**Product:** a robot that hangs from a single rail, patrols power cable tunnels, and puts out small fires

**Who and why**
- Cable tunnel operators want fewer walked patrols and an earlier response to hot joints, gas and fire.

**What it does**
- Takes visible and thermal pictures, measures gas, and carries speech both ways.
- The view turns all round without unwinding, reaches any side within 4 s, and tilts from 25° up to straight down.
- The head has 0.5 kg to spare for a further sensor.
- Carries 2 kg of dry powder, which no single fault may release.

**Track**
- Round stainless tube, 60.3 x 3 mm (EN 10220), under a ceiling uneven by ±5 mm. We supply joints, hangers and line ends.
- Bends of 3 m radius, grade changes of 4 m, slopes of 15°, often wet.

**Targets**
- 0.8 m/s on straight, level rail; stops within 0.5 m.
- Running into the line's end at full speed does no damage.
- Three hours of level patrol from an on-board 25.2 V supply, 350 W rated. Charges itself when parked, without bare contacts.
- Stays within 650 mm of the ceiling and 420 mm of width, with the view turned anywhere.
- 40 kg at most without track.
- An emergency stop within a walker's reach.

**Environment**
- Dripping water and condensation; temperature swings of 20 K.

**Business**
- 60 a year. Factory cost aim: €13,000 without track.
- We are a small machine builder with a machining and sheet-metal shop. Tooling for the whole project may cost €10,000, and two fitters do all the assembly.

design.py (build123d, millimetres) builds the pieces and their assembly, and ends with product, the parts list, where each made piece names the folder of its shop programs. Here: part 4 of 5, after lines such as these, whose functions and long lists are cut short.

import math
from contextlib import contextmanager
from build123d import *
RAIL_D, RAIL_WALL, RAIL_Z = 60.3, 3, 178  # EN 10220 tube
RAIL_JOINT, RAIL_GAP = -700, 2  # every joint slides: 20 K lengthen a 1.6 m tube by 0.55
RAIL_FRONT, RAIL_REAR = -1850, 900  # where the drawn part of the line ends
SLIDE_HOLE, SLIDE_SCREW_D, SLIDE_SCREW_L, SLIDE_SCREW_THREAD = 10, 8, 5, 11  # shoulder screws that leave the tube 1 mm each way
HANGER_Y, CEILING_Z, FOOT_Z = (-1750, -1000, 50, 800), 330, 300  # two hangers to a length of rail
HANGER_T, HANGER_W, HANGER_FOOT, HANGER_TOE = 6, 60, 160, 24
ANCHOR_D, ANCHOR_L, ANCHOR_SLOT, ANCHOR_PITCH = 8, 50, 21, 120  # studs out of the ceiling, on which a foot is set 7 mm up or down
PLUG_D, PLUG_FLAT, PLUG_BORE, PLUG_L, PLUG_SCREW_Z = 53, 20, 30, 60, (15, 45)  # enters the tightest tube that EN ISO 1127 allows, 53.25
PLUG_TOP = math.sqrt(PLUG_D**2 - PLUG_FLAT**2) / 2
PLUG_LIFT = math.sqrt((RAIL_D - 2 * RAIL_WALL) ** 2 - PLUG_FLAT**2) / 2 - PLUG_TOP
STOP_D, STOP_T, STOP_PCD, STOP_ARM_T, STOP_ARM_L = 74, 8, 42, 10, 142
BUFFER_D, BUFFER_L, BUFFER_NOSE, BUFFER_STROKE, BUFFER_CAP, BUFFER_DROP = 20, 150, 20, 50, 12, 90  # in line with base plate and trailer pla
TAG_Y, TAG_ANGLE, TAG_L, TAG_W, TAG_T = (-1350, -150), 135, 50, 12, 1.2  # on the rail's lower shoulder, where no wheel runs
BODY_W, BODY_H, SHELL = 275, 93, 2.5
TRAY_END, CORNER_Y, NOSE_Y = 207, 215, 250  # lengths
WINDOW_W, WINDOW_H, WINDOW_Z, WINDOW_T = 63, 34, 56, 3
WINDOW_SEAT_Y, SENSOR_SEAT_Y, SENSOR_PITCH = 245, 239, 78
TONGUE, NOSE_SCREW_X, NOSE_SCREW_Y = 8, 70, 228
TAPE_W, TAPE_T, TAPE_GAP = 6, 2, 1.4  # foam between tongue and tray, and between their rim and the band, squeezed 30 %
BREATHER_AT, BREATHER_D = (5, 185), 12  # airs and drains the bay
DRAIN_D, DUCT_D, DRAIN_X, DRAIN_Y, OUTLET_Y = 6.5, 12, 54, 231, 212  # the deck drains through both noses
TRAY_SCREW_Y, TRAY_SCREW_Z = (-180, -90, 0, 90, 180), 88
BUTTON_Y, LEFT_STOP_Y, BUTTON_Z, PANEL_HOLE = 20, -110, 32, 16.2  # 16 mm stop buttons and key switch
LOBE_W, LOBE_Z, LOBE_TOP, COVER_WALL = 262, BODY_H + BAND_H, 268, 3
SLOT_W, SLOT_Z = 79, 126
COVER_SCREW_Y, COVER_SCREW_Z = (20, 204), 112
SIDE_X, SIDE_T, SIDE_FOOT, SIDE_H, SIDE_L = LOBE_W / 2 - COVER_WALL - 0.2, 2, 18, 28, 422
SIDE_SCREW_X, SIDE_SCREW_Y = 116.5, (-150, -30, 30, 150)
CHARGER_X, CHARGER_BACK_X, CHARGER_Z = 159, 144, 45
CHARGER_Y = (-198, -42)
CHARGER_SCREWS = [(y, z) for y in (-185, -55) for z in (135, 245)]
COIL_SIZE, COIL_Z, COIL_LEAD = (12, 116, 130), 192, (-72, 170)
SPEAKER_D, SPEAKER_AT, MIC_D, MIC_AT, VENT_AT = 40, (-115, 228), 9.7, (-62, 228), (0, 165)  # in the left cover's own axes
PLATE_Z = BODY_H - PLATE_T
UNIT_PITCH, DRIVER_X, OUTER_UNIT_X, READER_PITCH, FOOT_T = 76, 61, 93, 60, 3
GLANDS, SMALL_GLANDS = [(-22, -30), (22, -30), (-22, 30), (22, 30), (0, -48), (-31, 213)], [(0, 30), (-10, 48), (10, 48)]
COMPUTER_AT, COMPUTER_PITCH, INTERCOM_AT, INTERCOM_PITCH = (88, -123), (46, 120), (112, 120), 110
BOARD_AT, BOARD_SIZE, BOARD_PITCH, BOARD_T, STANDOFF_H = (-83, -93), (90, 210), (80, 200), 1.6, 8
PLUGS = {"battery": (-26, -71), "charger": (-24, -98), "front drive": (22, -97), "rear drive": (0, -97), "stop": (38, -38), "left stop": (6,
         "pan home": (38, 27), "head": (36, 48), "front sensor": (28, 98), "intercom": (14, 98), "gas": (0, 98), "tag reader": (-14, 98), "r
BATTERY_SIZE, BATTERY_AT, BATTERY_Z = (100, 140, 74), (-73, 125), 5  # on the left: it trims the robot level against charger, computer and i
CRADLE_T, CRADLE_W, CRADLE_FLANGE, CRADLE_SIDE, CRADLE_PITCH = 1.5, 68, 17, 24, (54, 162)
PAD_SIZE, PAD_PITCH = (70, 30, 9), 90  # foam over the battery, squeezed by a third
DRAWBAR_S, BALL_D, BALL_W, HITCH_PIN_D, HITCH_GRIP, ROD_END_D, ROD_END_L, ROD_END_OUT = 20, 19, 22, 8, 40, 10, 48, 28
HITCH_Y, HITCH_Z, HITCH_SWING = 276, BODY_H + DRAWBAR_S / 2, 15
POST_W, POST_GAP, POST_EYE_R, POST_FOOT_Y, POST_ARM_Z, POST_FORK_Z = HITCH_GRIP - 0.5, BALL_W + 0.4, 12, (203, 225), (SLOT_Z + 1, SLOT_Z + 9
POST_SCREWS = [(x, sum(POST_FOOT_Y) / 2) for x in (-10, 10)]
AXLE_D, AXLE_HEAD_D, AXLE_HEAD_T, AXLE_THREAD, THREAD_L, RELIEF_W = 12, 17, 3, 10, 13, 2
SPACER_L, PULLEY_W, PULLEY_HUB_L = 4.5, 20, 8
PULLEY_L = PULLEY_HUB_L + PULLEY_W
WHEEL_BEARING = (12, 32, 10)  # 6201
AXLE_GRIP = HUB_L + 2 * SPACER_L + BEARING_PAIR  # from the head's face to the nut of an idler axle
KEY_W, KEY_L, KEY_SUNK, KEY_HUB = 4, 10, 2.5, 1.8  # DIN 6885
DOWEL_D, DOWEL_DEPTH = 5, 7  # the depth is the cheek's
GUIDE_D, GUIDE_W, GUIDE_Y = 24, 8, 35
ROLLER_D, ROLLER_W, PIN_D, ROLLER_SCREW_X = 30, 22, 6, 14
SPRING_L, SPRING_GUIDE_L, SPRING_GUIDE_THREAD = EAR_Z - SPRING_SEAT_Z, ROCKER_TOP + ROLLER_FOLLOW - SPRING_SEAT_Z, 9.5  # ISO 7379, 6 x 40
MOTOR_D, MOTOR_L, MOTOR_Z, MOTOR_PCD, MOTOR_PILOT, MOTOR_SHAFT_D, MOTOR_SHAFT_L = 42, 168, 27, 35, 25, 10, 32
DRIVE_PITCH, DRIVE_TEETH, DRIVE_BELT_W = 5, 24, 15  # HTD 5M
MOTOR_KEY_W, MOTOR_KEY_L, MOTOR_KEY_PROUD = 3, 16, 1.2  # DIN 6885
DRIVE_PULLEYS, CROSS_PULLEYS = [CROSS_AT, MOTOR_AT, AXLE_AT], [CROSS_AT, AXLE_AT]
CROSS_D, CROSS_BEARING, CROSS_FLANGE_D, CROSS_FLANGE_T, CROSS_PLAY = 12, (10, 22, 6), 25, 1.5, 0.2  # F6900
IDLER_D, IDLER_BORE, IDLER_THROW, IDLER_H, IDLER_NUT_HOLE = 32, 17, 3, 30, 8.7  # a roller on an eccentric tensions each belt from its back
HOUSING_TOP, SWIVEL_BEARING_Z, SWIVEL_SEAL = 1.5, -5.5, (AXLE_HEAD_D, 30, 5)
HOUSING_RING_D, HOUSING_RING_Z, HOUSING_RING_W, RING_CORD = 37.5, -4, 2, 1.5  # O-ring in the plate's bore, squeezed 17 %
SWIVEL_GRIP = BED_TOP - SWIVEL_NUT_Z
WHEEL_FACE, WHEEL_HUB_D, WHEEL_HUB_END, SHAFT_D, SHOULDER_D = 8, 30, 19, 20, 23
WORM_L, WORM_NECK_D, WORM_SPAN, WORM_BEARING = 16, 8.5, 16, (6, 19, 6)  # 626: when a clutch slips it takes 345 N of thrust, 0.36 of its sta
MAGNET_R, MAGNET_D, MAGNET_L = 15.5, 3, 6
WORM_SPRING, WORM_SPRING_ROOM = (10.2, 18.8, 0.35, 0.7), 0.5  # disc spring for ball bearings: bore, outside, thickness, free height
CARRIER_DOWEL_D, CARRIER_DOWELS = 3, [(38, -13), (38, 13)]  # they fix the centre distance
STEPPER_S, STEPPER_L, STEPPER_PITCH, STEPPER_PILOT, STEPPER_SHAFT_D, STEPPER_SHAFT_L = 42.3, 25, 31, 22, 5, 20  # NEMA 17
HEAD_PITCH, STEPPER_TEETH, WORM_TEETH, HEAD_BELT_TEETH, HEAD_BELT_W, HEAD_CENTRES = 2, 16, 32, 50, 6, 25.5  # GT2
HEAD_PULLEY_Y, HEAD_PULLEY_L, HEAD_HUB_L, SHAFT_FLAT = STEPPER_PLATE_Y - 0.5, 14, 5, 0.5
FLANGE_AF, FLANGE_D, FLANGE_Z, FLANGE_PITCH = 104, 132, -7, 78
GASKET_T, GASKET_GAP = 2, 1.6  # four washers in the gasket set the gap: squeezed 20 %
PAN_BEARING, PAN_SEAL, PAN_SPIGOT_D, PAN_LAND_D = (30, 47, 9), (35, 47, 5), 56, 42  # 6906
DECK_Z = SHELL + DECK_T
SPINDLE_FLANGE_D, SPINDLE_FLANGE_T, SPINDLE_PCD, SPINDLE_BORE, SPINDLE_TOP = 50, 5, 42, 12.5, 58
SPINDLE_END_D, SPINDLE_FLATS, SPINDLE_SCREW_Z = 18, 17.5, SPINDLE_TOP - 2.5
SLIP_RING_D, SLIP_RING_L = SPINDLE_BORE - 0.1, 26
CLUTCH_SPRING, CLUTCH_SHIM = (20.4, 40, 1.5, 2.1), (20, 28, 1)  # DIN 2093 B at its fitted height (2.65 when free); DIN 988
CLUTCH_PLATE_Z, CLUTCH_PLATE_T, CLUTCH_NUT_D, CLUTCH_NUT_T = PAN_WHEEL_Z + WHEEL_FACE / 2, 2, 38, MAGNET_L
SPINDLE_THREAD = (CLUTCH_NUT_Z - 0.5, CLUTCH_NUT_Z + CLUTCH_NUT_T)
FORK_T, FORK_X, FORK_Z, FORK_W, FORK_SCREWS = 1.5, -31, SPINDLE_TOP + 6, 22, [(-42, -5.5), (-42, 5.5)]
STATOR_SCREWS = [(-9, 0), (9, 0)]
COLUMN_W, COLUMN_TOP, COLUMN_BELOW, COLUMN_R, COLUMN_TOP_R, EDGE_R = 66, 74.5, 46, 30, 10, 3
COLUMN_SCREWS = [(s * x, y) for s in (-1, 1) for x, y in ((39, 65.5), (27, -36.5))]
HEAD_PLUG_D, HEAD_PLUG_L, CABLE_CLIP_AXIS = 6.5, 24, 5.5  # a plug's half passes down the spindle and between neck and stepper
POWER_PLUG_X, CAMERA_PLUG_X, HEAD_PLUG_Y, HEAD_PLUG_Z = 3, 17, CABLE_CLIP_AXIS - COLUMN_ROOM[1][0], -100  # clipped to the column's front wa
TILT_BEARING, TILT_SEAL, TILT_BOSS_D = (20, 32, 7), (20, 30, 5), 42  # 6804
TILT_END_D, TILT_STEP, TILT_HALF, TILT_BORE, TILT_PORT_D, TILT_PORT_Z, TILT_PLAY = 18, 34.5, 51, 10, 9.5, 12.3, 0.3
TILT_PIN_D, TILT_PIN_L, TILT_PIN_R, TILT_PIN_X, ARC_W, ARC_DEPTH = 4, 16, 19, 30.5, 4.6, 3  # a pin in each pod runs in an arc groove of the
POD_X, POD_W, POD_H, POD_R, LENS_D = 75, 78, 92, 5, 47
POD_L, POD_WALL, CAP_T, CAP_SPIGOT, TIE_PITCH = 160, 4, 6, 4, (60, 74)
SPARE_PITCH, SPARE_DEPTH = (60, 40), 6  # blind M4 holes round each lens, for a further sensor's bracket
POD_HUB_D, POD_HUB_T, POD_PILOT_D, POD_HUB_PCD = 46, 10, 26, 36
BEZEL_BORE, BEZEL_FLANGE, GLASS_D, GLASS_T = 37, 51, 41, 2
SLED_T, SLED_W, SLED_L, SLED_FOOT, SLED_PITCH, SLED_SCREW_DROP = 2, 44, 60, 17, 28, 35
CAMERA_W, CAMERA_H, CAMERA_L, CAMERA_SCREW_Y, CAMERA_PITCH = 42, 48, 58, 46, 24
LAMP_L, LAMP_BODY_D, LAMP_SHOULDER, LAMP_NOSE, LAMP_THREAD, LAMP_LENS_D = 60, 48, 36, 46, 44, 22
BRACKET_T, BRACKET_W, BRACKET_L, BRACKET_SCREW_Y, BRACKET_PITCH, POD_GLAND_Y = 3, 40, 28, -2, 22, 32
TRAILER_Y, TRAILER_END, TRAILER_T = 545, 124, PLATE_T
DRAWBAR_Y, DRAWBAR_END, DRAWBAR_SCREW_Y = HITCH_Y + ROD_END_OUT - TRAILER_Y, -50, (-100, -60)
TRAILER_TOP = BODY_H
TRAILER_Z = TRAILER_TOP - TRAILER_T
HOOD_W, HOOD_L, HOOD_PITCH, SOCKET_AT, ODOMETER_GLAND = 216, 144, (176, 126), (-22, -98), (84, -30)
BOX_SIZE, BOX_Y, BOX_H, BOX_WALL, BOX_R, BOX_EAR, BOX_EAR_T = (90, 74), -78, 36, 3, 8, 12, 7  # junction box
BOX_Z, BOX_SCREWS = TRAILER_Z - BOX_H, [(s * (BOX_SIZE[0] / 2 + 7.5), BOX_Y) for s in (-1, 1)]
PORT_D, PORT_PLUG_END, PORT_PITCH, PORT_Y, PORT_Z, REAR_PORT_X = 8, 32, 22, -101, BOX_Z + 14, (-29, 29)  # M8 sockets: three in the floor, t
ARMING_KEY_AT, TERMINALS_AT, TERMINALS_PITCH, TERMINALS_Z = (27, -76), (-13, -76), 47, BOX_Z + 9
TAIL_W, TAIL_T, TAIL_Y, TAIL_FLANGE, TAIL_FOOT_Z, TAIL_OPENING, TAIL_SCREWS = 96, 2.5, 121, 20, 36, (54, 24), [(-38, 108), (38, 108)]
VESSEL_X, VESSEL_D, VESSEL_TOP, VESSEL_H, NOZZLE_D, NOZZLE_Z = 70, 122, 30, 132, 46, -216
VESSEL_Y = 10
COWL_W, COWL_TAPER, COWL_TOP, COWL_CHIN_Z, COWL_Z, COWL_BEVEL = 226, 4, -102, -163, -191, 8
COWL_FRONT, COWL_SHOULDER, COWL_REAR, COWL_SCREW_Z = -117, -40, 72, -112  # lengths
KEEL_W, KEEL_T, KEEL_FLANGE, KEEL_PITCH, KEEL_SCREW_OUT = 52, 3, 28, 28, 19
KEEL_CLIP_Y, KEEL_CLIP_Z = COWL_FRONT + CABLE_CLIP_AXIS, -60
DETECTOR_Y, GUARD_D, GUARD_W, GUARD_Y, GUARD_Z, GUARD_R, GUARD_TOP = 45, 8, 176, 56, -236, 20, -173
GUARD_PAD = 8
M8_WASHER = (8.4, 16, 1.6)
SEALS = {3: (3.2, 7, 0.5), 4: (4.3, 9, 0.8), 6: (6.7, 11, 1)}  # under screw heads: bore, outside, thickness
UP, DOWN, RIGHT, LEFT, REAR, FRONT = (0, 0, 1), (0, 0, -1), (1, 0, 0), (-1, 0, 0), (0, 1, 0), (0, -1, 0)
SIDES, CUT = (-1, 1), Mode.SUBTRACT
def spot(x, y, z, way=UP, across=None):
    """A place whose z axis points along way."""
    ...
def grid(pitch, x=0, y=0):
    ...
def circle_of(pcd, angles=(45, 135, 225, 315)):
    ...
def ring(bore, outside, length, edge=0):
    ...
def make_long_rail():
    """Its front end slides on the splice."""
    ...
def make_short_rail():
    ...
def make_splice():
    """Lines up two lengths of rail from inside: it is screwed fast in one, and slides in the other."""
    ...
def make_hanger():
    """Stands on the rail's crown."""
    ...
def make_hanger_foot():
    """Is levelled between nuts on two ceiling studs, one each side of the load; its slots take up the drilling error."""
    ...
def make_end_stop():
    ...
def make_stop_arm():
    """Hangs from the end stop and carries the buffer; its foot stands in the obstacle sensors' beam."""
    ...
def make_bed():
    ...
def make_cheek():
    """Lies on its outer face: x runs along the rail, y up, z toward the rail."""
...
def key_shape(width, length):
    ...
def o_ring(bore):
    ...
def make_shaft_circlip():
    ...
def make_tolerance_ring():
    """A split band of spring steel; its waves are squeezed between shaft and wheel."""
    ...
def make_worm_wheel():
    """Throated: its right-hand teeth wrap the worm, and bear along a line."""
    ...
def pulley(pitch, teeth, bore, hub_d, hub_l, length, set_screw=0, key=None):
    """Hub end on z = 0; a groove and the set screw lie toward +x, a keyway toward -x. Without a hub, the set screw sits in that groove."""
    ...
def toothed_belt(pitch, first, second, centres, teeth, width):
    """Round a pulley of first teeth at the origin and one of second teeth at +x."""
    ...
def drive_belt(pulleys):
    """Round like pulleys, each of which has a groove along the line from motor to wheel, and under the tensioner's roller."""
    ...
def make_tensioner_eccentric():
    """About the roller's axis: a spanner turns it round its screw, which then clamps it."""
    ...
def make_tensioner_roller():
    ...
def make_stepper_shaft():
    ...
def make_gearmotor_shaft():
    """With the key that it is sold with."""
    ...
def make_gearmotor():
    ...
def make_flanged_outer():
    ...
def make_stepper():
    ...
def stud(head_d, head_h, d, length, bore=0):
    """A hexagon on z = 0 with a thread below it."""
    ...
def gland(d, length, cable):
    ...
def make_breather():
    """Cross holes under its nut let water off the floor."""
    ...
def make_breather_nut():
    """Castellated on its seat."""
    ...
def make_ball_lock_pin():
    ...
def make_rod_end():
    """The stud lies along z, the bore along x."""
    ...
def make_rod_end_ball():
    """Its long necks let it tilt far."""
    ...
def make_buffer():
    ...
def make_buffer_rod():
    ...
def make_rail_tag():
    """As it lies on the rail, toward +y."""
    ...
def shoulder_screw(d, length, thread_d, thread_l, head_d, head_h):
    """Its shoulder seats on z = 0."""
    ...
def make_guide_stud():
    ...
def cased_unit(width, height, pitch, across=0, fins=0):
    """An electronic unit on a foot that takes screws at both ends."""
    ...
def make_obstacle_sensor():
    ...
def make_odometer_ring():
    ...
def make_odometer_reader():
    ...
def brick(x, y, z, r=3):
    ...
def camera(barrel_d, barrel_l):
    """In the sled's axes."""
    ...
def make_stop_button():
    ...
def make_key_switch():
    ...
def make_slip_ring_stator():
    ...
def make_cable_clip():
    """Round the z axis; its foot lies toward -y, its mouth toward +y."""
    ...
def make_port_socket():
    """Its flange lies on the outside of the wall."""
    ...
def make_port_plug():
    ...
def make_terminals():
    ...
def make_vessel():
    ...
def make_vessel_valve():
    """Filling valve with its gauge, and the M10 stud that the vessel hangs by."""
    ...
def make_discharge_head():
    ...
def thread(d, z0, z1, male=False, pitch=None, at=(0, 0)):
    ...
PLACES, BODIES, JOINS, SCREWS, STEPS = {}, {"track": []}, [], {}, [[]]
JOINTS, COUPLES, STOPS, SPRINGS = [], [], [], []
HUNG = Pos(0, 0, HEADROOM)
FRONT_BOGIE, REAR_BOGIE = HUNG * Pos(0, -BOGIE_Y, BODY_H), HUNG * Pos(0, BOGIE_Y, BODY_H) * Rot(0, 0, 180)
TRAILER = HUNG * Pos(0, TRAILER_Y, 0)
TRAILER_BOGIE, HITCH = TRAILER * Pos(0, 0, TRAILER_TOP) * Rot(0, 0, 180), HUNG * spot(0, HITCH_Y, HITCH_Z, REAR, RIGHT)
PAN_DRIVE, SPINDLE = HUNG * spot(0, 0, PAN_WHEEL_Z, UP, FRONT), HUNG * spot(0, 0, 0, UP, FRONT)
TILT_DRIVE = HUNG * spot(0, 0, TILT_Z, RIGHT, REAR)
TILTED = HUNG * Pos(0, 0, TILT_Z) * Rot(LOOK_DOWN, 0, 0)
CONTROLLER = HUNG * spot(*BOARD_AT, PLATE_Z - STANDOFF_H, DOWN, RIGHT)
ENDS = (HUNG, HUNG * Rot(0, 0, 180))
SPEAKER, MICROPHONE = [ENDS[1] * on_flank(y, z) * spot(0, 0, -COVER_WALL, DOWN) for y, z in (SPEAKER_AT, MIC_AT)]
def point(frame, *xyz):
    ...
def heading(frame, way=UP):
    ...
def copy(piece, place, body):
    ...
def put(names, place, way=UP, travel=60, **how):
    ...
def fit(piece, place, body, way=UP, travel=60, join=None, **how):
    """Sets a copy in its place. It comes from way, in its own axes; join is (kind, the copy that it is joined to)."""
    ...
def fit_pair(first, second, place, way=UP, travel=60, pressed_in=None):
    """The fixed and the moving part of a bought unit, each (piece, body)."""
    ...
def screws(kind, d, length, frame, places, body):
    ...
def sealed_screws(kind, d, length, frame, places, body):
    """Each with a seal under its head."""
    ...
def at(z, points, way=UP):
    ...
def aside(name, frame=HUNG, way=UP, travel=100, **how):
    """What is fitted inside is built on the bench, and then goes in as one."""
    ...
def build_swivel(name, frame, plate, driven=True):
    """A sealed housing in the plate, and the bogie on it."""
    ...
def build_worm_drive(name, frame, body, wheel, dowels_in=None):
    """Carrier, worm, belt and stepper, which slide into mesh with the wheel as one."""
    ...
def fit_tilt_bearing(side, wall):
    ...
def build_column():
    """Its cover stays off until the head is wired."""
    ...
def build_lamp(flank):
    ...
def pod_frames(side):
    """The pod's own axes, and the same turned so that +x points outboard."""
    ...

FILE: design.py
def build_pod(side, name, eye, glass):
    pod, flank = pod_frames(side)
    end = POD_L / 2 - CAP_T
    front, rear, hub = pod * spot(0, -end, 0, FRONT, RIGHT), pod * spot(0, end, 0, REAR, RIGHT), flank * spot(POD_WALL - POD_W / 2, 0, 0, RIGHT, REAR)
    with aside(name + " tube", flank, RIGHT, 40):
        fit("Pod tube", flank, "pods")
        boss = fit("Pod hub", hub, "pods", path=[heading(flank, (8, 0, 0)), heading(flank, (0, 110, 0))])
        screws("Countersunk", 4, 12, hub, at(-POD_WALL, circle_of(POD_HUB_PCD), DOWN), "pods")
        fit("Tilt pin", flank * spot(TILT_PIN_X - POD_X, TILT_PIN_R, 0, RIGHT), "pods", DOWN, 20, join=("press", boss))
    screws("Set", 6, 12, hub, [spot(1 - TILT_END_D / 2 - 12, 0, POD_HUB_T / 2, LEFT)], "pods")
    with aside(name + " front", front, UP, 170):
        cap = fit("Front cap", front, "pods")
        bezel = fit("Lens bezel", front, "pods", DOWN, 20, join=("glue", cap))
        fit(glass, front, "pods", DOWN, 20, join=("glue", bezel))
        sled = pod * Pos(0, CAP_SPIGOT - end, 0)
        with aside(name + " camera", pod, REAR, 30):
            fit("Sled", sled, "pods")
            fit(eye, sled, "pods")
            screws("Button", 3, 6, sled, at(-CAMERA_H / 2 - SLED_T, [(s * CAMERA_PITCH / 2, CAMERA_SCREW_Y) for s in SIDES], DOWN), "pods")
        screws("Cap", 3, 6, sled, [spot(s * SLED_PITCH / 2, SLED_T, -SLED_SCREW_DROP, REAR) for s in SIDES], "pods")
        for x, y in grid(TIE_PITCH):
            fit("Tie rod", front * Pos(x, y, 5 - CAP_SPIGOT), "pods", DOWN, 20)
        fit("Pod gasket", front * Pos(0, 0, -GASKET_T), "pods", DOWN, 170)
    with aside(name + " rear", rear, UP, 30):
        fit("Rear cap", rear, "pods")
        fit("Pod gasket", rear * Pos(0, 0, -GASKET_T), "pods", DOWN, 15)
    for x, y in grid(TIE_PITCH):
        fit("Sealing washer", rear * Pos(x, y, CAP_T), "pods", travel=15)
        fit("Dome nut", rear * Pos(x, y, CAP_T + 0.5), "pods", travel=15)
    with aside(name + " lamp", flank, RIGHT, 30):
        lead = build_lamp(flank)
    screws("Button", 4, 8, flank, [spot(POD_W / 2 + BRACKET_T, BRACKET_SCREW_Y, s * BRACKET_PITCH / 2, RIGHT) for s in SIDES], "pods")
    fit("Small gland", lead, "pods", travel=15)
    fit("Small gland", flank * spot(POD_W / 2, POD_GLAND_Y, 0, RIGHT), "pods", travel=15)


def build_tray_and_head():
    fit("Tray", HUNG, "body")
    fit("Breather", HUNG * spot(*BREATHER_AT, 0, DOWN, RIGHT), "body", travel=20)
    fit("Breather nut", HUNG * Pos(*BREATHER_AT, SHELL), "body", travel=20)
    with aside("column", HUNG, DOWN):
        wheel = build_column()
    fit("Pan deck", HUNG * Pos(0, 0, DECK_Z), "body", travel=110)
    sealed_screws("Cap", 6, 20, HUNG, at(FLANGE_Z, grid((FLANGE_PITCH, FLANGE_PITCH)), DOWN), "body")
    build_worm_drive("pan", PAN_DRIVE, "body", wheel)
    fit_pair(("Slip ring rotor", "column"), ("Slip ring stator", "body"), HUNG * Pos(0, 0, SPINDLE_TOP), travel=80)  # its two leads and their plugs go ahead of it, down the spindle into the open column
    screws("Set", 3, 3, SPINDLE, [spot(-SLIP_RING_D / 2 - 3, 0, SPINDLE_SCREW_Z, LEFT)], "column")
    fit("Slip ring fork", HUNG * Pos(0, 0, DECK_Z), "body", travel=100)
    screws("Cap", 3, 8, HUNG, at(DECK_Z + FORK_T, FORK_SCREWS), "body")
    screws("Button", 3, 5, HUNG, at(FORK_Z + FORK_T, STATOR_SCREWS), "body")
    for x in (POWER_PLUG_X, CAMERA_PLUG_X):  # each is mated by hand outside the column, and then clipped in
        plug = HUNG * Pos(x, HEAD_PLUG_Y, HEAD_PLUG_Z)
        clip = fit("Cable clip", plug * Pos(0, 0, HEAD_PLUG_L / 2), "column", RIGHT, 40, join=("glue", "Column-1"))
        fit("Head plug", plug, "column", join=("snap", clip), path=[[0, 9, 0], [40, 0, 0]])
    with aside("column cover", TILT_DRIVE):
        fit_tilt_bearing(1, fit("Column cover", TILT_DRIVE, "column"))
    screws("Countersunk", 4, 12, TILT_DRIVE, at(COLUMN_W / 2, COLUMN_SCREWS), "column")
    for s, y, piece in ((1, BUTTON_Y, "Stop button"), (-1, BUTTON_Y, "Key switch"), (-1, LEFT_STOP_Y, "Stop button")):
        place = HUNG * spot(s * BODY_W / 2, y, BUTTON_Z, (s, 0, 0))
        fit(piece, place, "body", travel=40)
        fit("Panel nut", place * spot(0, 0, -SHELL, DOWN), "body", travel=32)
    build_pod(1, "right pod", "Zoom camera", "Glass window")
    build_pod(-1, "left pod", "Thermal core", "Germanium window")


def build_nose(name, frame):
    with aside(name, frame, DOWN):
        nose = fit("Nose", frame, "body")
        fit("Foam tape", frame, "body", REAR, 15, join=("glue", nose))
        for s in SIDES:
            fit("Drain washer", frame * Pos(s * DRAIN_X, -DRAIN_Y, PLATE_Z - TAPE_GAP), "body", travel=15, join=("glue", nose))
        fit("Window", frame * spot(0, -WINDOW_SEAT_Y, WINDOW_Z, FRONT, RIGHT), "body", travel=15, join=("glue", nose))
        sensor = frame * spot(0, -SENSOR_SEAT_Y, WINDOW_Z, REAR, RIGHT)
        for s in SIDES:
            fit("Insert M4", frame * Pos(s * NOSE_SCREW_X, -NOSE_SCREW_Y, PLATE_Z), "body", travel=20, join=("press", nose))
            fit("Insert M3", sensor * Pos(s * SENSOR_PITCH / 2, 0, 0), "body", travel=50, join=("press", nose))
        fit("Obstacle sensor", sensor, "body")
        screws("Button", 3, 8, sensor, at(FOOT_T, [(s * SENSOR_PITCH / 2, 0) for s in SIDES]), "body")
    JOINS.append([nose, "Base plate-1", "glue"])  # bedded on polyurethane sealant: only the tray comes off for service
    sealed_screws("Button", 4, 16, frame, at(BODY_H, [(s * NOSE_SCREW_X, -NOSE_SCREW_Y) for s in SIDES]), "body")


def build_robot():
    top, under = HUNG * Pos(0, 0, BODY_H), HUNG * Pos(0, 0, PLATE_Z)
    plate = fit("Base plate", top, "body")
    band = fit("Band", top, "body", join=("glue", plate))
    fit("Rim gasket", top * Pos(0, 0, -TAPE_T), "body", DOWN, 20, join=("glue", band))
    for k, frame in enumerate(ENDS):
        with aside(f"side rail {k + 1}"):
            rail = fit("Side rail", frame * Pos(0, 0, BODY_H), "body")
            for y in [s * y for s in SIDES for y in COVER_SCREW_Y]:
                fit("Clinch nut", frame * spot(SIDE_X - SIDE_T, y, COVER_SCREW_Z, LEFT), "body", travel=25, join=("press", rail))
        screws("Button", 4, 8, frame, at(BODY_H + SIDE_T, [(SIDE_SCREW_X, y) for y in SIDE_SCREW_Y]), "body")
        for place in at(BODY_H, COVER_POSTS):
            fit("Cover post", frame * place, "body")
    fit("Hitch post", HUNG, "body")
    sealed_screws("Cap", 6, 20, HUNG, at(PLATE_Z, POST_SCREWS, DOWN), "body")
    for piece, points in (("Small gland", SMALL_GLANDS), ("Gland", GLANDS)):
        for place in at(0, points):
            fit(piece, top * place, "body", travel=50)
    for piece, x in (("Motor driver", -DRIVER_X), ("Motor driver", DRIVER_X), ("Gas module", -OUTER_UNIT_X), ("Radio", OUTER_UNIT_X)):
        fit(piece, top * Pos(x, 0, 0), "body", travel=140)
        screws("Button", 4, 8, top, at(FOOT_T, [(x, s * UNIT_PITCH / 2) for s in SIDES]), "body")
    fit("Tag reader", top * Rot(0, 0, 90), "body", travel=140)
    screws("Button", 4, 8, top, at(FOOT_T, [(s * READER_PITCH / 2, 0) for s in SIDES]), "body")
    for name, frame in (("front", FRONT_BOGIE), ("rear", REAR_BOGIE)):
        build_swivel(name, frame, "body")
    computer = under * spot(*COMPUTER_AT, 0, DOWN, RIGHT)
    fit("Computer", computer, "body")
    screws("Button", 4, 8, computer, at(FOOT_T, grid(COMPUTER_PITCH)), "body")
    intercom = under * spot(*INTERCOM_AT, 0, DOWN, RIGHT)
    fit("Intercom", intercom, "body")
    screws("Button", 4, 8, intercom, at(FOOT_T, [(0, s * INTERCOM_PITCH / 2) for s in SIDES]), "body")
    for place in at(-STANDOFF_H, BOARD_POSTS):
        fit("Standoff", CONTROLLER * place, "body")
    fit("Controller board", CONTROLLER, "body")
    screws("Button", 3, 6, CONTROLLER, at(BOARD_T, BOARD_POSTS), "body")
    for s in SIDES:
        fit("Battery pad", under * Pos(*BATTERY_AT) * Pos(0, s * PAD_PITCH / 2), "body", DOWN, join=("glue", plate))
    with aside("battery", HUNG, DOWN):
        fit("Cradle", HUNG * Pos(*BATTERY_AT, BATTERY_Z), "body")
        fit("Battery", HUNG * Pos(*BATTERY_AT, BATTERY_Z), "body", travel=100)
    screws("Button", 4, 8, under, at(-CRADLE_T, grid(CRADLE_PITCH, *BATTERY_AT), DOWN), "body")
    for name, frame in zip(("nose", "tail"), ENDS):
        build_nose(name, frame)
    with aside("tray and head", HUNG, DOWN, 120):  # it is opened on the bench, with the robot on its back
        build_tray_and_head()
    sealed_screws("Button", 3, 10, HUNG, [spot(s * BODY_W / 2, y, TRAY_SCREW_Z, (s, 0, 0)) for s in SIDES for y in TRAY_SCREW_Y], "body")


def build_covers():
    """They go on last, from the sides, when the robot hangs on the rail."""
    with aside("right cover", ENDS[0], RIGHT, 150):
        fit("Right cover", HUNG, "body")
        fixings = [on_flank(y, z) * Rot(180, 0, 0) for y, z in CHARGER_SCREWS]
        with aside("charger", HUNG, RIGHT):
            case = fit("Charger cover", HUNG * LEAN, "body")
            for place in fixings:
                fit("Insert M4", HUNG * place, "body", travel=20, join=("press", case))
            fit("Charger coil", HUNG * LEAN * spot(CHARGER_X - SHELL, sum(CHARGER_Y) / 2, COIL_Z, LEFT, REAR), "body", join=("glue", case))
        screws("Button", 4, 8, HUNG, [place * Pos(0, 0, COVER_WALL) for place in fixings], "body")
    with aside("left cover", ENDS[1], RIGHT, 150):
        cover = fit("Left cover", ENDS[1], "body")
        for piece, place in (("Speaker", SPEAKER), ("Microphone", MICROPHONE)):
            fit(piece, place, "body", travel=140, join=("glue", cover))
    for frame in ENDS:
        screws("Button", 4, 8, frame, [spot(on_flank(y, z).position.X, y, z, RIGHT) for y, z in COVER_FIXINGS], "body")
        screws("Button", 3, 8, frame, at(SLOT_Z, COVER_POSTS), "body")


def build_junction_box(body, plate):
    """Every lead of the trailer plugs into it from outside; an igniter's plug fits no sensor's socket."""
    fit("Box gasket", TRAILER * Pos(0, 0, TRAILER_Z - TAPE_T), body, DOWN, 20, join=("glue", plate))
    with aside("junction box", TRAILER, DOWN):
        box, key, strip = fit("Junction box", TRAILER, body), TRAILER * spot(*ARMING_KEY_AT, BOX_Z, DOWN), TRAILER * Pos(*TERMINALS_AT, TERMINALS_Z)
        for name, port in PORTS.items():
            kind = "Igniter" if "igniter" in name else "Sensor"
            fit(kind + " socket", TRAILER * port, body, travel=15)
            fit("Socket nut", TRAILER * port * spot(0, 0, -BOX_WALL, DOWN), body, travel=8)
            fit(kind + " plug", TRAILER * port, body, travel=15)
        fit("Arming key", key, body, travel=40)
        fit("Panel nut", key * spot(0, 0, -BOX_WALL, DOWN), body, travel=40)
        feet = [(s * TERMINALS_PITCH / 2, 0) for s in SIDES]
        for place in at(0, feet):
            fit("Insert M3", strip * place, body, travel=40, join=("press", box))
        fit("Terminal strip", strip, body)
        screws("Button", 3, 8, strip, at(FOOT_T, feet), body)
    screws("Button", 4, 14, TRAILER, at(TRAILER_Z - BOX_EAR_T, BOX_SCREWS, DOWN), body)

def build_trailer():
    body = "trailer"
    plate = fit("Trailer plate", TRAILER * Pos(0, 0, TRAILER_TOP), body)
    fit("Trailer plug", TRAILER * Pos(*SOCKET_AT, TRAILER_TOP), body)
    fit("Small gland", TRAILER * Pos(*ODOMETER_GLAND, TRAILER_TOP), body)
    with aside("drawbar"):
        fit_pair(("Rod end", body), ("Rod end ball", "body"), HITCH)
        fit("Rod end nut", HITCH * Pos(0, 0, ROD_END_OUT - 5), body)
        fit("Drawbar", TRAILER * Pos(0, 0, TRAILER_TOP), body, REAR)
    sealed_screws("Cap", 6, 20, TRAILER, at(TRAILER_Z, [(0, y) for y in DRAWBAR_SCREW_Y], DOWN), body)
    build_swivel(body, TRAILER_BOGIE, body, driven=False)
    build_junction_box(body, plate)
    for k, frame in enumerate((TRAILER, TRAILER * Rot(0, 0, 180))):
        with aside(f"hood {k + 1}", frame, RIGHT, 60):
            hood = fit("Trailer hood", frame * Pos(0, 0, TRAILER_TOP), body)
            for place in at(TRAILER_TOP, HOOD_SCREWS, DOWN):
                fit("Insert M4", frame * place, body, travel=20, join=("press", hood))
        screws("Button", 4, 14, frame, at(TRAILER_Z, HOOD_SCREWS, DOWN), body)
    for s in SIDES:
        vessel = TRAILER * spot(s * VESSEL_X, VESSEL_Y, VESSEL_TOP, UP, (s, 0, 0))
        put([copy("Vessel", vessel, body), copy("Vessel valve", vessel, body), copy("Discharge head", vessel * Pos(0, 0, -VESSEL_H), body)], vessel, DOWN)
    with aside("cowl", HUNG, DOWN, 330):
        cowl = fit("Cowl", TRAILER, body)
        fixings = [spot(s * KEEL_PITCH / 2, y, COWL_SCREW_Z, way) for s in SIDES for y, way in ((COWL_FRONT, FRONT), (COWL_REAR, REAR))]
        for place in fixings:
            fit("Insert M4", TRAILER * place, body, travel=20, join=("press", cowl))
        keel = fit("Keel", TRAILER, body, DOWN, 300)
        fit("Cable clip", TRAILER * Pos(0, KEEL_CLIP_Y, KEEL_CLIP_Z), body, REAR, 20, join=("glue", keel))
        screws("Button", 4, 8, TRAILER, [place * Pos(0, 0, KEEL_T) for place in fixings], body)
        fit("Flame detector", TRAILER * spot(0, DETECTOR_Y, COWL_Z - KEEL_T, DOWN), body, travel=30)
        fit("Panel nut", TRAILER * Pos(0, DETECTOR_Y, COWL_Z + COVER_WALL), body, travel=100)
        legs = [(s * GUARD_W / 2, GUARD_Y) for s in SIDES]
        with aside("guard", HUNG, DOWN):
            fit("Guard", TRAILER * Pos(0, GUARD_Y, 0), body)
            for place in at(COWL_Z, legs, DOWN):
                fit("Guard nut", TRAILER * place * Pos(0, 0, M8_WASHER[2]), body, DOWN, 30)
                fit("Guard washer", TRAILER * place, body, DOWN, 30)
        for place in at(COWL_Z + GUARD_PAD, legs):
            fit("Guard washer", TRAILER * place, body, travel=110)
            fit("Guard nut", TRAILER * place * Pos(0, 0, M8_WASHER[2]), body, travel=110)
    screws("Cap", 5, 10, TRAILER, at(TRAILER_Z - KEEL_T, KEEL_SCREWS, DOWN), body)
    with aside("tail plate", HUNG, REAR):
        sensor = TRAILER * spot(0, TAIL_Y - TAIL_T, WINDOW_Z, FRONT, RIGHT)
        fit("Tail plate", TRAILER, body)
        fit("Obstacle sensor", sensor, body)
        screws("Button", 3, 6, sensor, at(FOOT_T, [(s * SENSOR_PITCH / 2, 0) for s in SIDES]), body)
    screws("Button", 4, 10, TRAILER, at(TRAILER_Z - TAIL_T, TAIL_SCREWS, DOWN), body)


def build_end_stop(name, end):
    stop, rod = end * Pos(0, PLUG_LIFT, 0), name + " buffer"
    buffer = stop * Pos(0, -BUFFER_DROP, -STOP_T)
    with aside(name + " stop", end, DOWN, 100):
        fit("End stop", stop, "track")
        fit("Stop arm", stop * Pos(0, 0, -STOP_T), "track", DOWN)
        screws("Cap", 6, 20, stop, at(-STOP_T - STOP_ARM_T, circle_of(STOP_PCD), DOWN), "track")
        pair = fit_pair(("Buffer", "track"), ("Buffer rod", rod), buffer, DOWN, 110)
        fit("Buffer nut", buffer * spot(0, 0, -STOP_ARM_T, DOWN), "track", travel=BUFFER_L)
    screws("Button", 6, 16, end, [spot(0, RAIL_D / 2, z, REAR) for z in PLUG_SCREW_Z], "track")
    JOINTS.append({"name": rod, "type": "slide", "on": "track", "moves": rod, "at": point(buffer, 0, 0, 0), "axis": heading(buffer, DOWN), "range": [0, BUFFER_STROKE], "holds_by": pair})


def build_all():
    joint = HUNG * spot(0, RAIL_JOINT, RAIL_Z, REAR, LEFT)
    long_rail = fit("Long rail", joint * Pos(0, 0, RAIL_GAP / 2), "track")
    fit("Splice", joint * Pos(0, PLUG_LIFT, 0), "track", DOWN, 2 * PLUG_L)
    short_rail = fit("Short rail", joint * Pos(0, 0, RAIL_FRONT - RAIL_JOINT), "track", DOWN, 2 * PLUG_L)
    screws("Button", 6, 16, joint, [spot(0, RAIL_D / 2, -z - RAIL_GAP / 2, REAR) for z in PLUG_SCREW_Z], "track")
    for z in PLUG_SCREW_Z:  # their shoulders seat on the splice, and their heads stay 0.1 over the tube
        fit("Slide screw", joint * spot(0, PLUG_TOP + PLUG_LIFT, z + RAIL_GAP / 2, REAR), "track", travel=20)
    for y in HANGER_Y:  # TIG fillets on both sides
        hanger = fit("Hanger", HUNG * Pos(0, y, RAIL_Z + RAIL_D / 2), "track", join=("weld", long_rail if y > RAIL_JOINT else short_rail))
        fit("Hanger foot", HUNG * Pos(0, y, FOOT_Z), "track", join=("weld", hanger))
        for x in (-ANCHOR_PITCH / 2, ANCHOR_PITCH / 2):
            fit("Ceiling stud", HUNG * Pos(x, y, CEILING_Z), "track")
            for nut, place in (("Levelling nut", spot(x, y, FOOT_Z + HANGER_T)), ("Hanger nut", spot(x, y, FOOT_Z, DOWN))):
                fit("Hanger washer", HUNG * place, "track", travel=30)
                fit(nut, HUNG * place * Pos(0, 0, M8_WASHER[2]), "track", travel=30)
    for y in TAG_Y:
        fit("Rail tag", joint * Location((0, 0, y - RAIL_JOINT), -TAG_ANGLE), "track", REAR, 20, join=("glue", long_rail if y > RAIL_JOINT else short_rail))
    with aside("robot", HUNG, REAR, RAIL_REAR + NOSE_Y + 20):  # robot and trailer are fed onto the rail's end one after the other
        build_robot()
    with aside("trailer", HUNG, REAR, RAIL_REAR - HITCH_Y + 40):
        build_trailer()
    fit("Hitch pin", HUNG * spot(POST_W / 2, HITCH_Y, HITCH_Z, RIGHT), "body", join=("snap", "Hitch post-1"))
    build_end_stop("front", HUNG * spot(0, RAIL_FRONT, RAIL_Z, REAR, LEFT))
    build_end_stop("rear", HUNG * spot(0, RAIL_REAR, RAIL_Z, FRONT, RIGHT))
    build_covers()


def copies(piece, shape=None):
    shape = screw_shape(*SCREWS[piece]) if shape is None else shape
    return [place * shape for place in PLACES[piece]]


def wire(d, *legs, colour="black"):
    """A cable through legs (body, frame, points)."""
    stations = [(body, Vector(point(frame, *p))) for body, frame, points in legs for p in points]
    runs = [(b[1] - a[1]).normalized() for a, b in zip(stations, stations[1:])]
    ways = [(a + b).normalized() for a, b in zip([runs[0], *runs], [*runs, runs[-1]])]
    return {"d": d, "finish": colour + " rubber", "through": [[body, list(p), [round(v, 3) for v in way]] for (body, p), way in zip(stations, ways)]}


def from_board(plug, drop=22):
    return "body", CONTROLLER, [(*PLUGS[plug], BOARD_T), (*PLUGS[plug], BOARD_T + drop)]


def through_gland(k, glands=GLANDS):
    return [(*glands[k], z) for z in (PLATE_Z - 4, PLATE_Z, BODY_H + 17, BODY_H + 21)]


def from_head_plug(plug_x, x, y):
    return "column", HUNG * Pos(plug_x + x, HEAD_PLUG_Y + y, HEAD_PLUG_Z), [(0, 0, 0), (0, 0, -5)]


def from_port(name):
    return "trailer", TRAILER * PORTS[name], [(0, 0, PORT_PLUG_END), (0, 0, PORT_PLUG_END + 8)]


def into_pod(plug_x, side, y):
    """From a head plug a slack loop in front of the tilt shaft, then in at its port and out at its end."""
    x = TILT_PORT_Z + 1.6 * side
    loop = [(x, y - 40, -133), (x, -31, y - 144)]
    return from_head_plug(plug_x, 1.5 * side, -0.8), ("column", HUNG, loop), ("pods", TILTED, [(x, -24 - y, -10), (x, -16, y), (x, -7, y), (x + 2.6 * side, -0.6, y), (x + 9 * side, 2, y), (x + 18 * side, 2, y), (side * TILT_HALF, 0, y)])


if __name__ == "__main__":
    build_all()
    cover_post = SLOT_Z - COVER_WALL - BODY_H
    assembly = Compound(children=[
        *copies("Long rail", make_long_rail()),  # Long rail
        *copies("Short rail", make_short_rail()),  # Short rail
        *copies("Splice", make_splice()),  # Splice
        *copies("Hanger", make_hanger()),  # Hanger
        *copies("Hanger foot", make_hanger_foot()),  # Hanger foot
        *copies("End stop", make_end_stop()),  # End stop
        *copies("Stop arm", make_stop_arm()),  # Stop arm
        *copies("Bed", make_bed()),  # Bed
        *copies("Cheek", make_cheek()),  # Cheek
        *copies("Wheel hub", make_wheel_hub()),  # Wheel hub
        *copies("Tyre", make_tyre()),  # Tyre
        *copies("Long axle", make_long_axle()),  # Long axle
        *copies("Short axle", make_short_axle()),  # Short axle
        *copies("Swivel pin", make_swivel_pin()),  # Swivel pin
        *copies("Spacer", make_spacer()),  # Spacer
        *copies("Swivel sleeve", make_swivel_sleeve()),  # Swivel sleeve
        *copies("Inner spacer", make_inner_spacer()),  # Inner spacer
        *copies("Outer spacer", make_outer_spacer()),  # Outer spacer
        *copies("Swivel housing", make_swivel_housing()),  # Swivel housing
        *copies("Rocker", make_rocker()),  # Rocker
        *copies("Roller spring", make_roller_spring()),  # Roller spring
        *copies("Hook", make_hook()),  # Hook
        *copies("Fender", make_fender()),  # Fender
        *copies("Motor plate", make_motor_plate()),  # Motor plate
        *copies("Cross plate", make_cross_plate()),  # Cross plate
        *copies("Cross shaft", make_cross_shaft()),  # Cross shaft
        *copies("Belt guard", make_belt_guard()),  # Belt guard
        *copies("Cross guard", make_cross_guard()),  # Cross guard
        *copies("Base plate", make_base_plate()),  # Base plate
        *copies("Tray", make_tray()),  # Tray
        *copies("Nose", make_nose()),  # Nose
        *copies("Window", make_window()),  # Window
        *copies("Band", make_band()),  # Band
        *copies("Rim gasket", make_rim_gasket()),  # Rim gasket
        *copies("Side rail", make_side_rail()),  # Side rail
        *copies("Right cover", make_right_cover()),  # Right cover
        *copies("Left cover", make_left_cover()),  # Left cover
        *copies("Charger cover", make_charger_cover()),  # Charger cover
        *copies("Cradle", make_cradle()),  # Cradle
        *copies("Hitch post", make_hitch_post()),  # Hitch post
        *copies("Controller board", make_controller_board()),  # Controller board
        *copies("Worm", make_worm()),  # Worm
        *copies("Worm carrier", make_worm_carrier()),  # Worm carrier
        *copies("Worm retainer", make_worm_retainer()),  # Worm retainer
        *copies("Stepper plate", make_stepper_plate()),  # Stepper plate
        *copies("Home board", make_home_board()),  # Home board
        *copies("Pan housing", make_pan_housing()),  # Pan housing
        *copies("Flange gasket", make_flange_gasket()),  # Flange gasket
        *copies("Pan deck", make_pan_deck()),  # Pan deck
        *copies("Pan spindle", make_pan_spindle()),  # Pan spindle
        *copies("Thrust collar", make_thrust_collar()),  # Thrust collar
        *copies("Clutch plate", make_clutch_plate()),  # Clutch plate
        *copies("Clutch nut", make_clutch_nut()),  # Clutch nut
        *copies("Bearing spacer", make_bearing_spacer()),  # Bearing spacer
        *copies("Neck", make_neck()),  # Neck
        *copies("Slip ring fork", make_slip_ring_fork()),  # Slip ring fork
        *copies("Column", make_column()),  # Column
        *copies("Column cover", make_column_cover()),  # Column cover
        *copies("Tilt shaft", make_tilt_shaft()),  # Tilt shaft
        *copies("Pod tube", make_pod_tube()),  # Pod tube
        *copies("Pod hub", make_pod_hub()),  # Pod hub
        *copies("Front cap", make_front_cap()),  # Front cap
        *copies("Rear cap", make_rear_cap()),  # Rear cap
        *copies("Pod gasket", make_pod_gasket()),  # Pod gasket
        *copies("Lens bezel", make_lens_bezel()),  # Lens bezel
        *copies("Sled", make_sled()),  # Sled
        *copies("Lamp bracket", make_lamp_bracket()),  # Lamp bracket
        *copies("Lamp body", make_lamp_body()),  # Lamp body
        *copies("Lamp bezel", make_lamp_bezel()),  # Lamp bezel
        *copies("Lamp board", make_lamp_board()),  # Lamp board
        *copies("Thermal pad", make_thermal_pad()),  # Thermal pad
        *copies("Drawbar", make_drawbar()),  # Drawbar
        *copies("Trailer plate", make_trailer_plate()),  # Trailer plate
        *copies("Tail plate", make_tail_plate()),  # Tail plate
        *copies("Junction box", make_junction_box()),  # Junction box
        *copies("Box gasket", make_box_gasket()),  # Box gasket
        *copies("Trailer hood", make_trailer_hood()),  # Trailer hood
        *copies("Cowl", make_cowl()),  # Cowl
        *copies("Keel", make_keel()),  # Keel
        *copies("Guard", make_guard()),  # Guard
        *copies("Buffer", make_buffer()),  # Buffer
        *copies("Buffer rod", make_buffer_rod()),  # Buffer rod
        *copies("Buffer nut", nut_shape(BUFFER_D, 30, 10)),  # Buffer nut
        *copies("Rail tag", make_rail_tag()),  # Rail tag
        *copies("Slide screw", shoulder_screw(SLIDE_SCREW_D, SLIDE_SCREW_L, 6, SLIDE_SCREW_THREAD, 13, 3)),  # Slide screw
        *copies("Ceiling stud", stack((ANCHOR_D, -ANCHOR_L, 0))),  # Ceiling stud
        *copies("Levelling nut", nut_shape(ANCHOR_D, 13, 6.8)),  # Levelling nut
        *copies("Hanger nut", lock_nut(ANCHOR_D, 13, 6.8, 9.2)),  # Hanger nut
        *copies("Hanger washer", ring(*M8_WASHER)),  # Hanger washer
        *copies("Worm wheel", make_worm_wheel()),  # Worm wheel
        *copies("Tolerance ring", make_tolerance_ring()),  # Tolerance ring
        *copies("Bearing 6201 outer", bearing_outer(*WHEEL_BEARING)),  # Bearing 6201 outer
        *copies("Bearing 6201 inner", bearing_inner(*WHEEL_BEARING)),  # Bearing 6201 inner
        *copies("Bearing 626 outer", bearing_outer(*WORM_BEARING)),  # Bearing 626 outer
        *copies("Bearing 626 inner", bearing_inner(*WORM_BEARING)),  # Bearing 626 inner
        *copies("Bearing 6804 outer", bearing_outer(*TILT_BEARING)),  # Bearing 6804 outer
        *copies("Bearing 6804 inner", bearing_inner(*TILT_BEARING)),  # Bearing 6804 inner
        *copies("Bearing 6906 outer", bearing_outer(*PAN_BEARING)),  # Bearing 6906 outer
        *copies("Bearing 6906 inner", bearing_inner(*PAN_BEARING)),  # Bearing 6906 inner
        *copies("Bearing F6900 outer", make_flanged_outer()),  # Bearing F6900 outer
        *copies("Bearing F6900 inner", bearing_inner(*CROSS_BEARING)),  # Bearing F6900 inner
        *copies("Pan seal", lip_seal(*PAN_SEAL)),  # Pan seal
        *copies("Tilt seal", lip_seal(*TILT_SEAL)),  # Tilt seal
        *copies("Swivel seal", lip_seal(*SWIVEL_SEAL)),  # Swivel seal
        *copies("Swivel O-ring", o_ring(HOUSING_RING_D)),  # Swivel O-ring
        *copies("Lamp O-ring", o_ring(LAMP_THREAD - 1.8)),  # Lamp O-ring
        *copies("Circlip", make_circlip()),  # Circlip
        *copies("Shaft circlip", make_shaft_circlip()),  # Shaft circlip
        *copies("Key", key_shape(KEY_W, KEY_L)),  # Key
        *copies("Small key", key_shape(MOTOR_KEY_W, MOTOR_KEY_L)),  # Small key
        *copies("Rocker bush", stack((12, 0, 1), (8, -7, 0), bore=PIN_D + 0.05)),  # Rocker bush
        *copies("Roller sleeve", stack((12, -ROLLER_W / 2, ROLLER_W / 2), *[(15, z, z + 0.9) for z in (-ROLLER_W / 2, ROLLER_W / 2 - 0.9)], bore=PIN_D)),  # Roller sleeve
        *copies("Roller tyre", stack((ROLLER_D, 1 - ROLLER_W / 2, ROLLER_W / 2 - 1), bore=12.1)),  # Roller tyre
        *copies("Guide stud", make_guide_stud()),  # Guide stud
        *copies("Spring guide", shoulder_screw(6, SPRING_GUIDE_L, 5, SPRING_GUIDE_THREAD, 10, 4.5)),  # Spring guide
        *copies("Guide tyre", stack((GUIDE_D, 1, GUIDE_W + 1), bore=10.1)),  # Guide tyre
        *copies("Gearmotor", make_gearmotor()),  # Gearmotor
        *copies("Gearmotor shaft", make_gearmotor_shaft()),  # Gearmotor shaft
        *copies("Motor pulley", pulley(DRIVE_PITCH, DRIVE_TEETH, MOTOR_SHAFT_D, 0, 0, PULLEY_W, 4, (MOTOR_KEY_W, MOTOR_KEY_PROUD + 0.2))),  # Motor pulley
        *copies("Wheel pulley", pulley(DRIVE_PITCH, DRIVE_TEETH, AXLE_D, 23, PULLEY_HUB_L, PULLEY_L, key=(KEY_W, KEY_HUB))),  # Wheel pulley
        *copies("Drive belt", drive_belt(DRIVE_PULLEYS)),  # Drive belt
        *copies("Cross belt", drive_belt(CROSS_PULLEYS)),  # Cross belt
        *copies("Tensioner eccentric", make_tensioner_eccentric()),  # Tensioner eccentric
        *copies("Tensioner roller", make_tensioner_roller()),  # Tensioner roller
        *copies("Tensioner nut", stack((11, 0, 4), (IDLER_NUT_HOLE, -0.9, 0), bore=6)),  # Tensioner nut
        *copies("Odometer ring", make_odometer_ring()),  # Odometer ring
        *copies("Odometer reader", make_odometer_reader()),  # Odometer reader
        *copies("Stepper", make_stepper()),  # Stepper
        *copies("Stepper shaft", make_stepper_shaft()),  # Stepper shaft
        *copies("Stepper pulley", pulley(HEAD_PITCH, STEPPER_TEETH, STEPPER_SHAFT_D, 13, HEAD_HUB_L, HEAD_PULLEY_L, 3)),  # Stepper pulley
        *copies("Worm pulley", pulley(HEAD_PITCH, WORM_TEETH, WORM_BEARING[0], 14, HEAD_HUB_L, HEAD_PULLEY_L, 3)),  # Worm pulley
        *copies("Head belt", toothed_belt(HEAD_PITCH, STEPPER_TEETH, WORM_TEETH, HEAD_CENTRES, HEAD_BELT_TEETH, HEAD_BELT_W)),  # Head belt
        *copies("Home magnet", pin_shape(MAGNET_D, MAGNET_L)),  # Home magnet
        *copies("Slip ring rotor", stack((SLIP_RING_D, -SLIP_RING_L, 0), (16, 0, 1.5))),  # Slip ring rotor
        *copies("Slip ring stator", make_slip_ring_stator()),  # Slip ring stator
        *copies("Head plug", pin_shape(HEAD_PLUG_D, HEAD_PLUG_L)),  # Head plug
        *copies("Cable clip", make_cable_clip()),  # Cable clip
        *copies("Zoom camera", camera(40, 8)),  # Zoom camera
        *copies("Thermal core", camera(36, 26)),  # Thermal core
        *copies("Glass window", stack((GLASS_D, 0, GLASS_T))),  # Glass window
        *copies("Germanium window", stack((GLASS_D, 0, GLASS_T))),  # Germanium window
        *copies("Lamp lens", stack((LAMP_LENS_D, 0, GLASS_T))),  # Lamp lens
        *copies("Battery", brick(*BATTERY_SIZE, 4)),  # Battery
        *copies("Battery pad", make_battery_pad()),  # Battery pad
        *copies("Intercom", cased_unit(32, 64, INTERCOM_PITCH)),  # Intercom
        *copies("Computer", cased_unit(88, 42, COMPUTER_PITCH[1], COMPUTER_PITCH[0], fins=12)),  # Computer
        *copies("Motor driver", cased_unit(26, 110, UNIT_PITCH, fins=3)),  # Motor driver
        *copies("Gas module", cased_unit(32, 100, UNIT_PITCH)),  # Gas module
        *copies("Radio", cased_unit(32, 140, UNIT_PITCH)),  # Radio
        *copies("Tag reader", cased_unit(30, 24, READER_PITCH)),  # Tag reader
        *copies("Obstacle sensor", make_obstacle_sensor()),  # Obstacle sensor
        *copies("Charger coil", brick(*COIL_SIZE[1:], COIL_SIZE[0], 2)),  # Charger coil
        *copies("Speaker", stack((SPEAKER_D, 0, 3), (18, 3, 5.5))),  # Speaker
        *copies("Microphone", stack((MIC_D, 0, 4.5))),  # Microphone
        *copies("Stop button", make_stop_button()),  # Stop button
        *copies("Key switch", make_key_switch()),  # Key switch
        *copies("Arming key", make_key_switch()),  # Arming key
        *copies("Gland", gland(12, 7.5, 7)),  # Gland
        *copies("Small gland", gland(8, 7, 4)),  # Small gland
        *copies("Trailer plug", stack((12, -TRAILER_T, 0), (17, 0, 4), (14, 4, 24), (9, -TRAILER_T - 5, -TRAILER_T))),  # Trailer plug
        *copies("Igniter socket", make_port_socket()),  # Igniter socket
        *copies("Igniter plug", make_port_plug()),  # Igniter plug
        *copies("Sensor socket", make_port_socket()),  # Sensor socket
        *copies("Sensor plug", make_port_plug()),  # Sensor plug
        *copies("Socket nut", nut_shape(PORT_D, 11, 2.5)),  # Socket nut
        *copies("Terminal strip", make_terminals()),  # Terminal strip
        *copies("Vessel", make_vessel()),  # Vessel
        *copies("Vessel valve", make_vessel_valve()),  # Vessel valve
        *copies("Discharge head", make_discharge_head()),  # Discharge head
        *copies("Flame detector", stack((16, -14, 0), (30, 0, 18), (20, 18, 26))),  # Flame detector
        *copies("Hitch pin", make_ball_lock_pin()),  # Hitch pin
        *copies("Rod end", make_rod_end()),  # Rod end
        *copies("Rod end ball", make_rod_end_ball()),  # Rod end ball
        *copies("Rod end nut", nut_shape(ROD_END_D, 16, 5)),  # Rod end nut
        *copies("Standoff", stud(5.5, STANDOFF_H, 3, 6, bore=3)),  # Standoff
        *copies("Tie rod", stack((3, -158.5, 0))),  # Tie rod
        *copies("Pivot pin", pin_shape(PIN_D, 50)),  # Pivot pin
        *copies("Roller pin", pin_shape(PIN_D, 32)),  # Roller pin
        *copies("Cheek dowel", pin_shape(DOWEL_D, 12)),  # Cheek dowel
        *copies("Neck dowel", pin_shape(3, 8)),  # Neck dowel
        *copies("Carrier dowel", pin_shape(CARRIER_DOWEL_D, 20)),  # Carrier dowel
        *copies("Tilt pin", pin_shape(TILT_PIN_D, TILT_PIN_L)),  # Tilt pin
        *copies("Axle nut", lock_nut(AXLE_THREAD, 16, 8.4, 11.4)),  # Axle nut
        *copies("Swivel nut", lock_nut(AXLE_THREAD, 16, 8.4, 11.4)),  # Swivel nut
        *copies("Clutch spring", disc_spring(*CLUTCH_SPRING)),  # Clutch spring

        *copies("Clutch shim", ring(*CLUTCH_SHIM)),  # Clutch shim
        *copies("Clutch lock screw", screw_shape("Set", 3, 8)),  # Clutch lock screw
        *copies("Worm spring", disc_spring(*WORM_SPRING)),  # Worm spring
        *copies("Cover post", stud(5.5, cover_post, 3, 6, bore=3)),  # Cover post
        *copies("Foam tape", make_foam_tape()),  # Foam tape
        *copies("Drain washer", ring(DRAIN_D, DUCT_D, TAPE_T)),  # Drain washer
        *copies("Bonded seal", ring(*SEALS[6])),  # Bonded seal
        *copies("Flange washer", ring(6.4, 12, GASKET_GAP)),  # Flange washer
        *copies("Sealing washer", ring(*SEALS[3])),  # Sealing washer
        *copies("Large sealing washer", ring(*SEALS[4])),  # Large sealing washer
        *copies("Breather", make_breather()),  # Breather
        *copies("Breather nut", make_breather_nut()),  # Breather nut
        *copies("Panel nut", nut_shape(16, 19, 2.5)),  # Panel nut
        *copies("Guard nut", nut_shape(GUARD_D, 13, 6.8)),  # Guard nut
        *copies("Dome nut", nut_shape(3, 5.5, 2.4, dome=6)),  # Dome nut
        *copies("Clinch nut", stack((7.9, 0, 2), (5.4, -0.9, 0), bore=4)),  # Clinch nut
        *copies("Insert M4", stack((5, -6, 0), bore=4)),  # Insert M4
        *copies("Insert M3", stack((4, -5, 0), bore=3)),  # Insert M3
        *copies("Guard washer", ring(*M8_WASHER)),  # Guard washer
        *copies("Cable bush", stack((12, 0, 0.8), (TILT_PORT_D, -5, 0), bore=8)),  # Cable bush
        *copies("Button screw M3x5"),  # Button screw M3x5
        *copies("Button screw M3x6"),  # Button screw M3x6
        *copies("Button screw M3x8"),  # Button screw M3x8
        *copies("Button screw M3x10"),  # Button screw M3x10
        *copies("Button screw M4x8"),  # Button screw M4x8
        *copies("Button screw M4x10"),  # Button screw M4x10
        *copies("Button screw M4x12"),  # Button screw M4x12
        *copies("Button screw M4x14"),  # Button screw M4x14
        *copies("Button screw M4x16"),  # Button screw M4x16
        *copies("Button screw M5x16"),  # Button screw M5x16
        *copies("Button screw M6x16"),  # Button screw M6x16
        *copies("Cap screw M3x6"),  # Cap screw M3x6
        *copies("Cap screw M3x8"),  # Cap screw M3x8
        *copies("Cap screw M3x10"),  # Cap screw M3x10
        *copies("Cap screw M3x20"),  # Cap screw M3x20
        *copies("Cap screw M4x12"),  # Cap screw M4x12
        *copies("Cap screw M4x20"),  # Cap screw M4x20
        *copies("Cap screw M4x30"),  # Cap screw M4x30
        *copies("Cap screw M5x10"),  # Cap screw M5x10
        *copies("Cap screw M6x16"),  # Cap screw M6x16
        *copies("Cap screw M6x20"),  # Cap screw M6x20
        *copies("Cap screw M6x40"),  # Cap screw M6x40
        *copies("Countersunk screw M4x12"),  # Countersunk screw M4x12
        *copies("Set screw M3x3"),  # Set screw M3x3
        *copies("Set screw M3x4"),  # Set screw M3x4
        *copies("Set screw M3x5"),  # Set screw M3x5
        *copies("Set screw M4x10"),  # Set screw M4x10
        *copies("Set screw M6x12"),  # Set screw M6x12
    ])

    AL, SHEET, STAINLESS, TURNED = "aluminium 6061-T6", "aluminium 5052-H32", "stainless steel 304", "stainless steel 303"
    WHITE, RED, BARE, STEEL, RUBBER = "white paint", "#c22f2c paint", "aluminium", "stainless steel", "black rubber"
    made = {
        "Long rail": (STAINLESS, STEEL), "Short rail": (STAINLESS, STEEL), "Splice": (AL, BARE), "Hanger": (STAINLESS, STEEL), "End stop": (AL, BARE),
        "Bed": (AL, BARE), "Cheek": (AL, BARE), "Wheel hub": (AL, BARE), "Tyre": ("TPU", "black plastic"), "Long axle": (TURNED, STEEL),
        "Short axle": (TURNED, STEEL), "Swivel pin": ("alloy steel 42CrMo4", "zinc steel"), "Spacer": (TURNED, STEEL), "Swivel housing": (AL, BARE), "Rocker": (AL, BARE),
        "Roller spring": (STAINLESS, STEEL), "Hook": (STAINLESS, STEEL), "Motor plate": (AL, BARE), "Belt guard": ("PA12", "black plastic"), "Base plate": (AL, BARE),
        "Tray": (SHEET, WHITE), "Nose": ("PA12", WHITE), "Window": ("acrylic", "#2b2b2b plastic"), "Band": ("rubber EPDM", "dark grey rubber"), "Side rail": (SHEET, BARE),
        "Right cover": ("ABS V0", "white plastic"), "Left cover": ("ABS V0", "white plastic"), "Charger cover": ("PA12", WHITE), "Cradle": (SHEET, BARE),
        "Hitch post": (AL, BARE), "Controller board": ("FR4", "green plastic"), "Worm": ("alloy steel 42CrMo4", "steel"),
        "Worm carrier": (AL, BARE), "Worm retainer": (STAINLESS, STEEL), "Stepper plate": (SHEET, BARE), "Home board": ("FR4", "green plastic"), "Pan housing": (AL, WHITE),
        "Flange gasket": ("rubber EPDM", RUBBER), "Pan deck": (AL, BARE), "Pan spindle": (TURNED, STEEL), "Thrust collar": (TURNED, STEEL), "Clutch nut": (TURNED, STEEL),
        "Bearing spacer": (AL, BARE), "Neck": (AL, WHITE), "Slip ring fork": (SHEET, BARE), "Column": (AL, WHITE), "Column cover": (AL, WHITE), "Tilt shaft": (TURNED, STEEL),
        "Pod tube": ("aluminium 6063-T6", WHITE), "Pod hub": (AL, BARE), "Front cap": (AL, WHITE), "Rear cap": (AL, WHITE), "Pod gasket": ("rubber EPDM", RUBBER),
        "Lens bezel": (AL, "dark grey paint"), "Sled": (SHEET, BARE), "Lamp bracket": (SHEET, WHITE), "Lamp body": (AL, WHITE), "Lamp bezel": (AL, WHITE),
        "Lamp board": ("FR4", "black plastic"), "Drawbar": (AL, BARE), "Trailer plate": (AL, RED), "Trailer hood": ("PA12", RED), "Cowl": ("PA12", RED),
        "Keel": (SHEET, "#e8c20a paint"), "Guard": (STAINLESS, STEEL), "Hanger foot": (STAINLESS, STEEL), "Stop arm": (AL, BARE), "Swivel sleeve": (TURNED, STEEL),
        "Fender": ("acetal (POM)", "white plastic"), "Cross plate": (AL, BARE), "Cross shaft": (TURNED, STEEL), "Cross guard": ("PA12", "black plastic"),
        "Clutch plate": (STAINLESS, STEEL), "Tail plate": (STAINLESS, STEEL), "Inner spacer": (TURNED, STEEL), "Outer spacer": (AL, BARE),
        "Rim gasket": ("foam", "dark grey rubber"), "Junction box": ("PA12", RED), "Box gasket": ("foam", RUBBER), "Thermal pad": ("silicone", "grey rubber"),
    }
    pieces = {name: {"folder": name.lower().replace(" ", "_"), "material": material, "finish": finish} for name, (material, finish) in made.items()}
    for name, threads in {
        "Long axle": [thread(AXLE_THREAD, AXLE_GRIP + PULLEY_L, AXLE_GRIP + PULLEY_L + THREAD_L, True, 1)],
        "Short axle": [thread(AXLE_THREAD, AXLE_GRIP, AXLE_GRIP + THREAD_L, True, 1)],
        "Swivel pin": [thread(AXLE_THREAD, SWIVEL_GRIP, SWIVEL_GRIP + THREAD_L, True, 1)],
        "Stop arm": [thread(BUFFER_D, 0, -STOP_ARM_T, False, 1.5, (0, -BUFFER_DROP))],
        "Pan spindle": [thread(SHAFT_D, *SPINDLE_THREAD, True, 1)],
        "Clutch nut": [thread(SHAFT_D, 0, CLUTCH_NUT_T, False, 1)],
        "Front cap": [thread(3, -CAP_SPIGOT, 6 - CAP_SPIGOT, at=p) for p in FRONT_CAP_SCREWS] + [thread(4, CAP_T, CAP_T - SPARE_DEPTH, at=p) for p in grid(SPARE_PITCH)],
        "Lamp body": [thread(LAMP_THREAD, LAMP_SHOULDER + 2.5, LAMP_NOSE, True, 1)],
        "Lamp bezel": [thread(LAMP_THREAD, LAMP_SHOULDER + 3, LAMP_L - 12, False, 1)],
    }.items():
        pieces[name]["threads"] = threads

    GEARMOTOR = "brushless planetary gear motor 42 mm, 24 V 105 W 6 A, 12:1, 333 rpm, 2.5 N m, IP65, with Hall sensors and a spring brake of 0.3 N m on the motor, with hand release"
    BUFFER, ROD_END = "hydraulic shock absorber M20 x 1.5, stroke 50, 60 J, with return spring and cap", "stainless rod end M10, male, bore 8, wide ball 22, tilts 20 degrees, 10 kN"
    CROSS_BALLS, TENSIONER = "flanged ball bearing F6900-2RS, 10 x 22 x 6", "eccentric tensioner, smooth roller 32 x 20 on sealed ball bearings, throw 3"
    STEPPER = "NEMA stepper motor 17, 42 x 25, D shaft 5 x 20, 0.2 N m, 1 A"
    ROLLER, GUIDE = "polyurethane track roller 30 x 22, bore 6, ball bearing", "polyurethane stud roller 24 x 8, M6, ball bearing"
    ODOMETER, SLIP_RING = "magnetic odometer encoder, keyed pole ring with sealed reader, 12800 steps, RS-485, 12 V 0.5 W", "capsule slip ring 12.4 mm, 24 circuits of 1.5 A"
    EXTINGUISHER, PAN_BALLS = "hanging dry powder extinguisher 1 kg with electric igniter, 12 V 0.5 A", "ball bearing 6906-2RS, 30 x 47 x 9"
    PORT_PINS = {"Igniter": 3, "Sensor": 4}
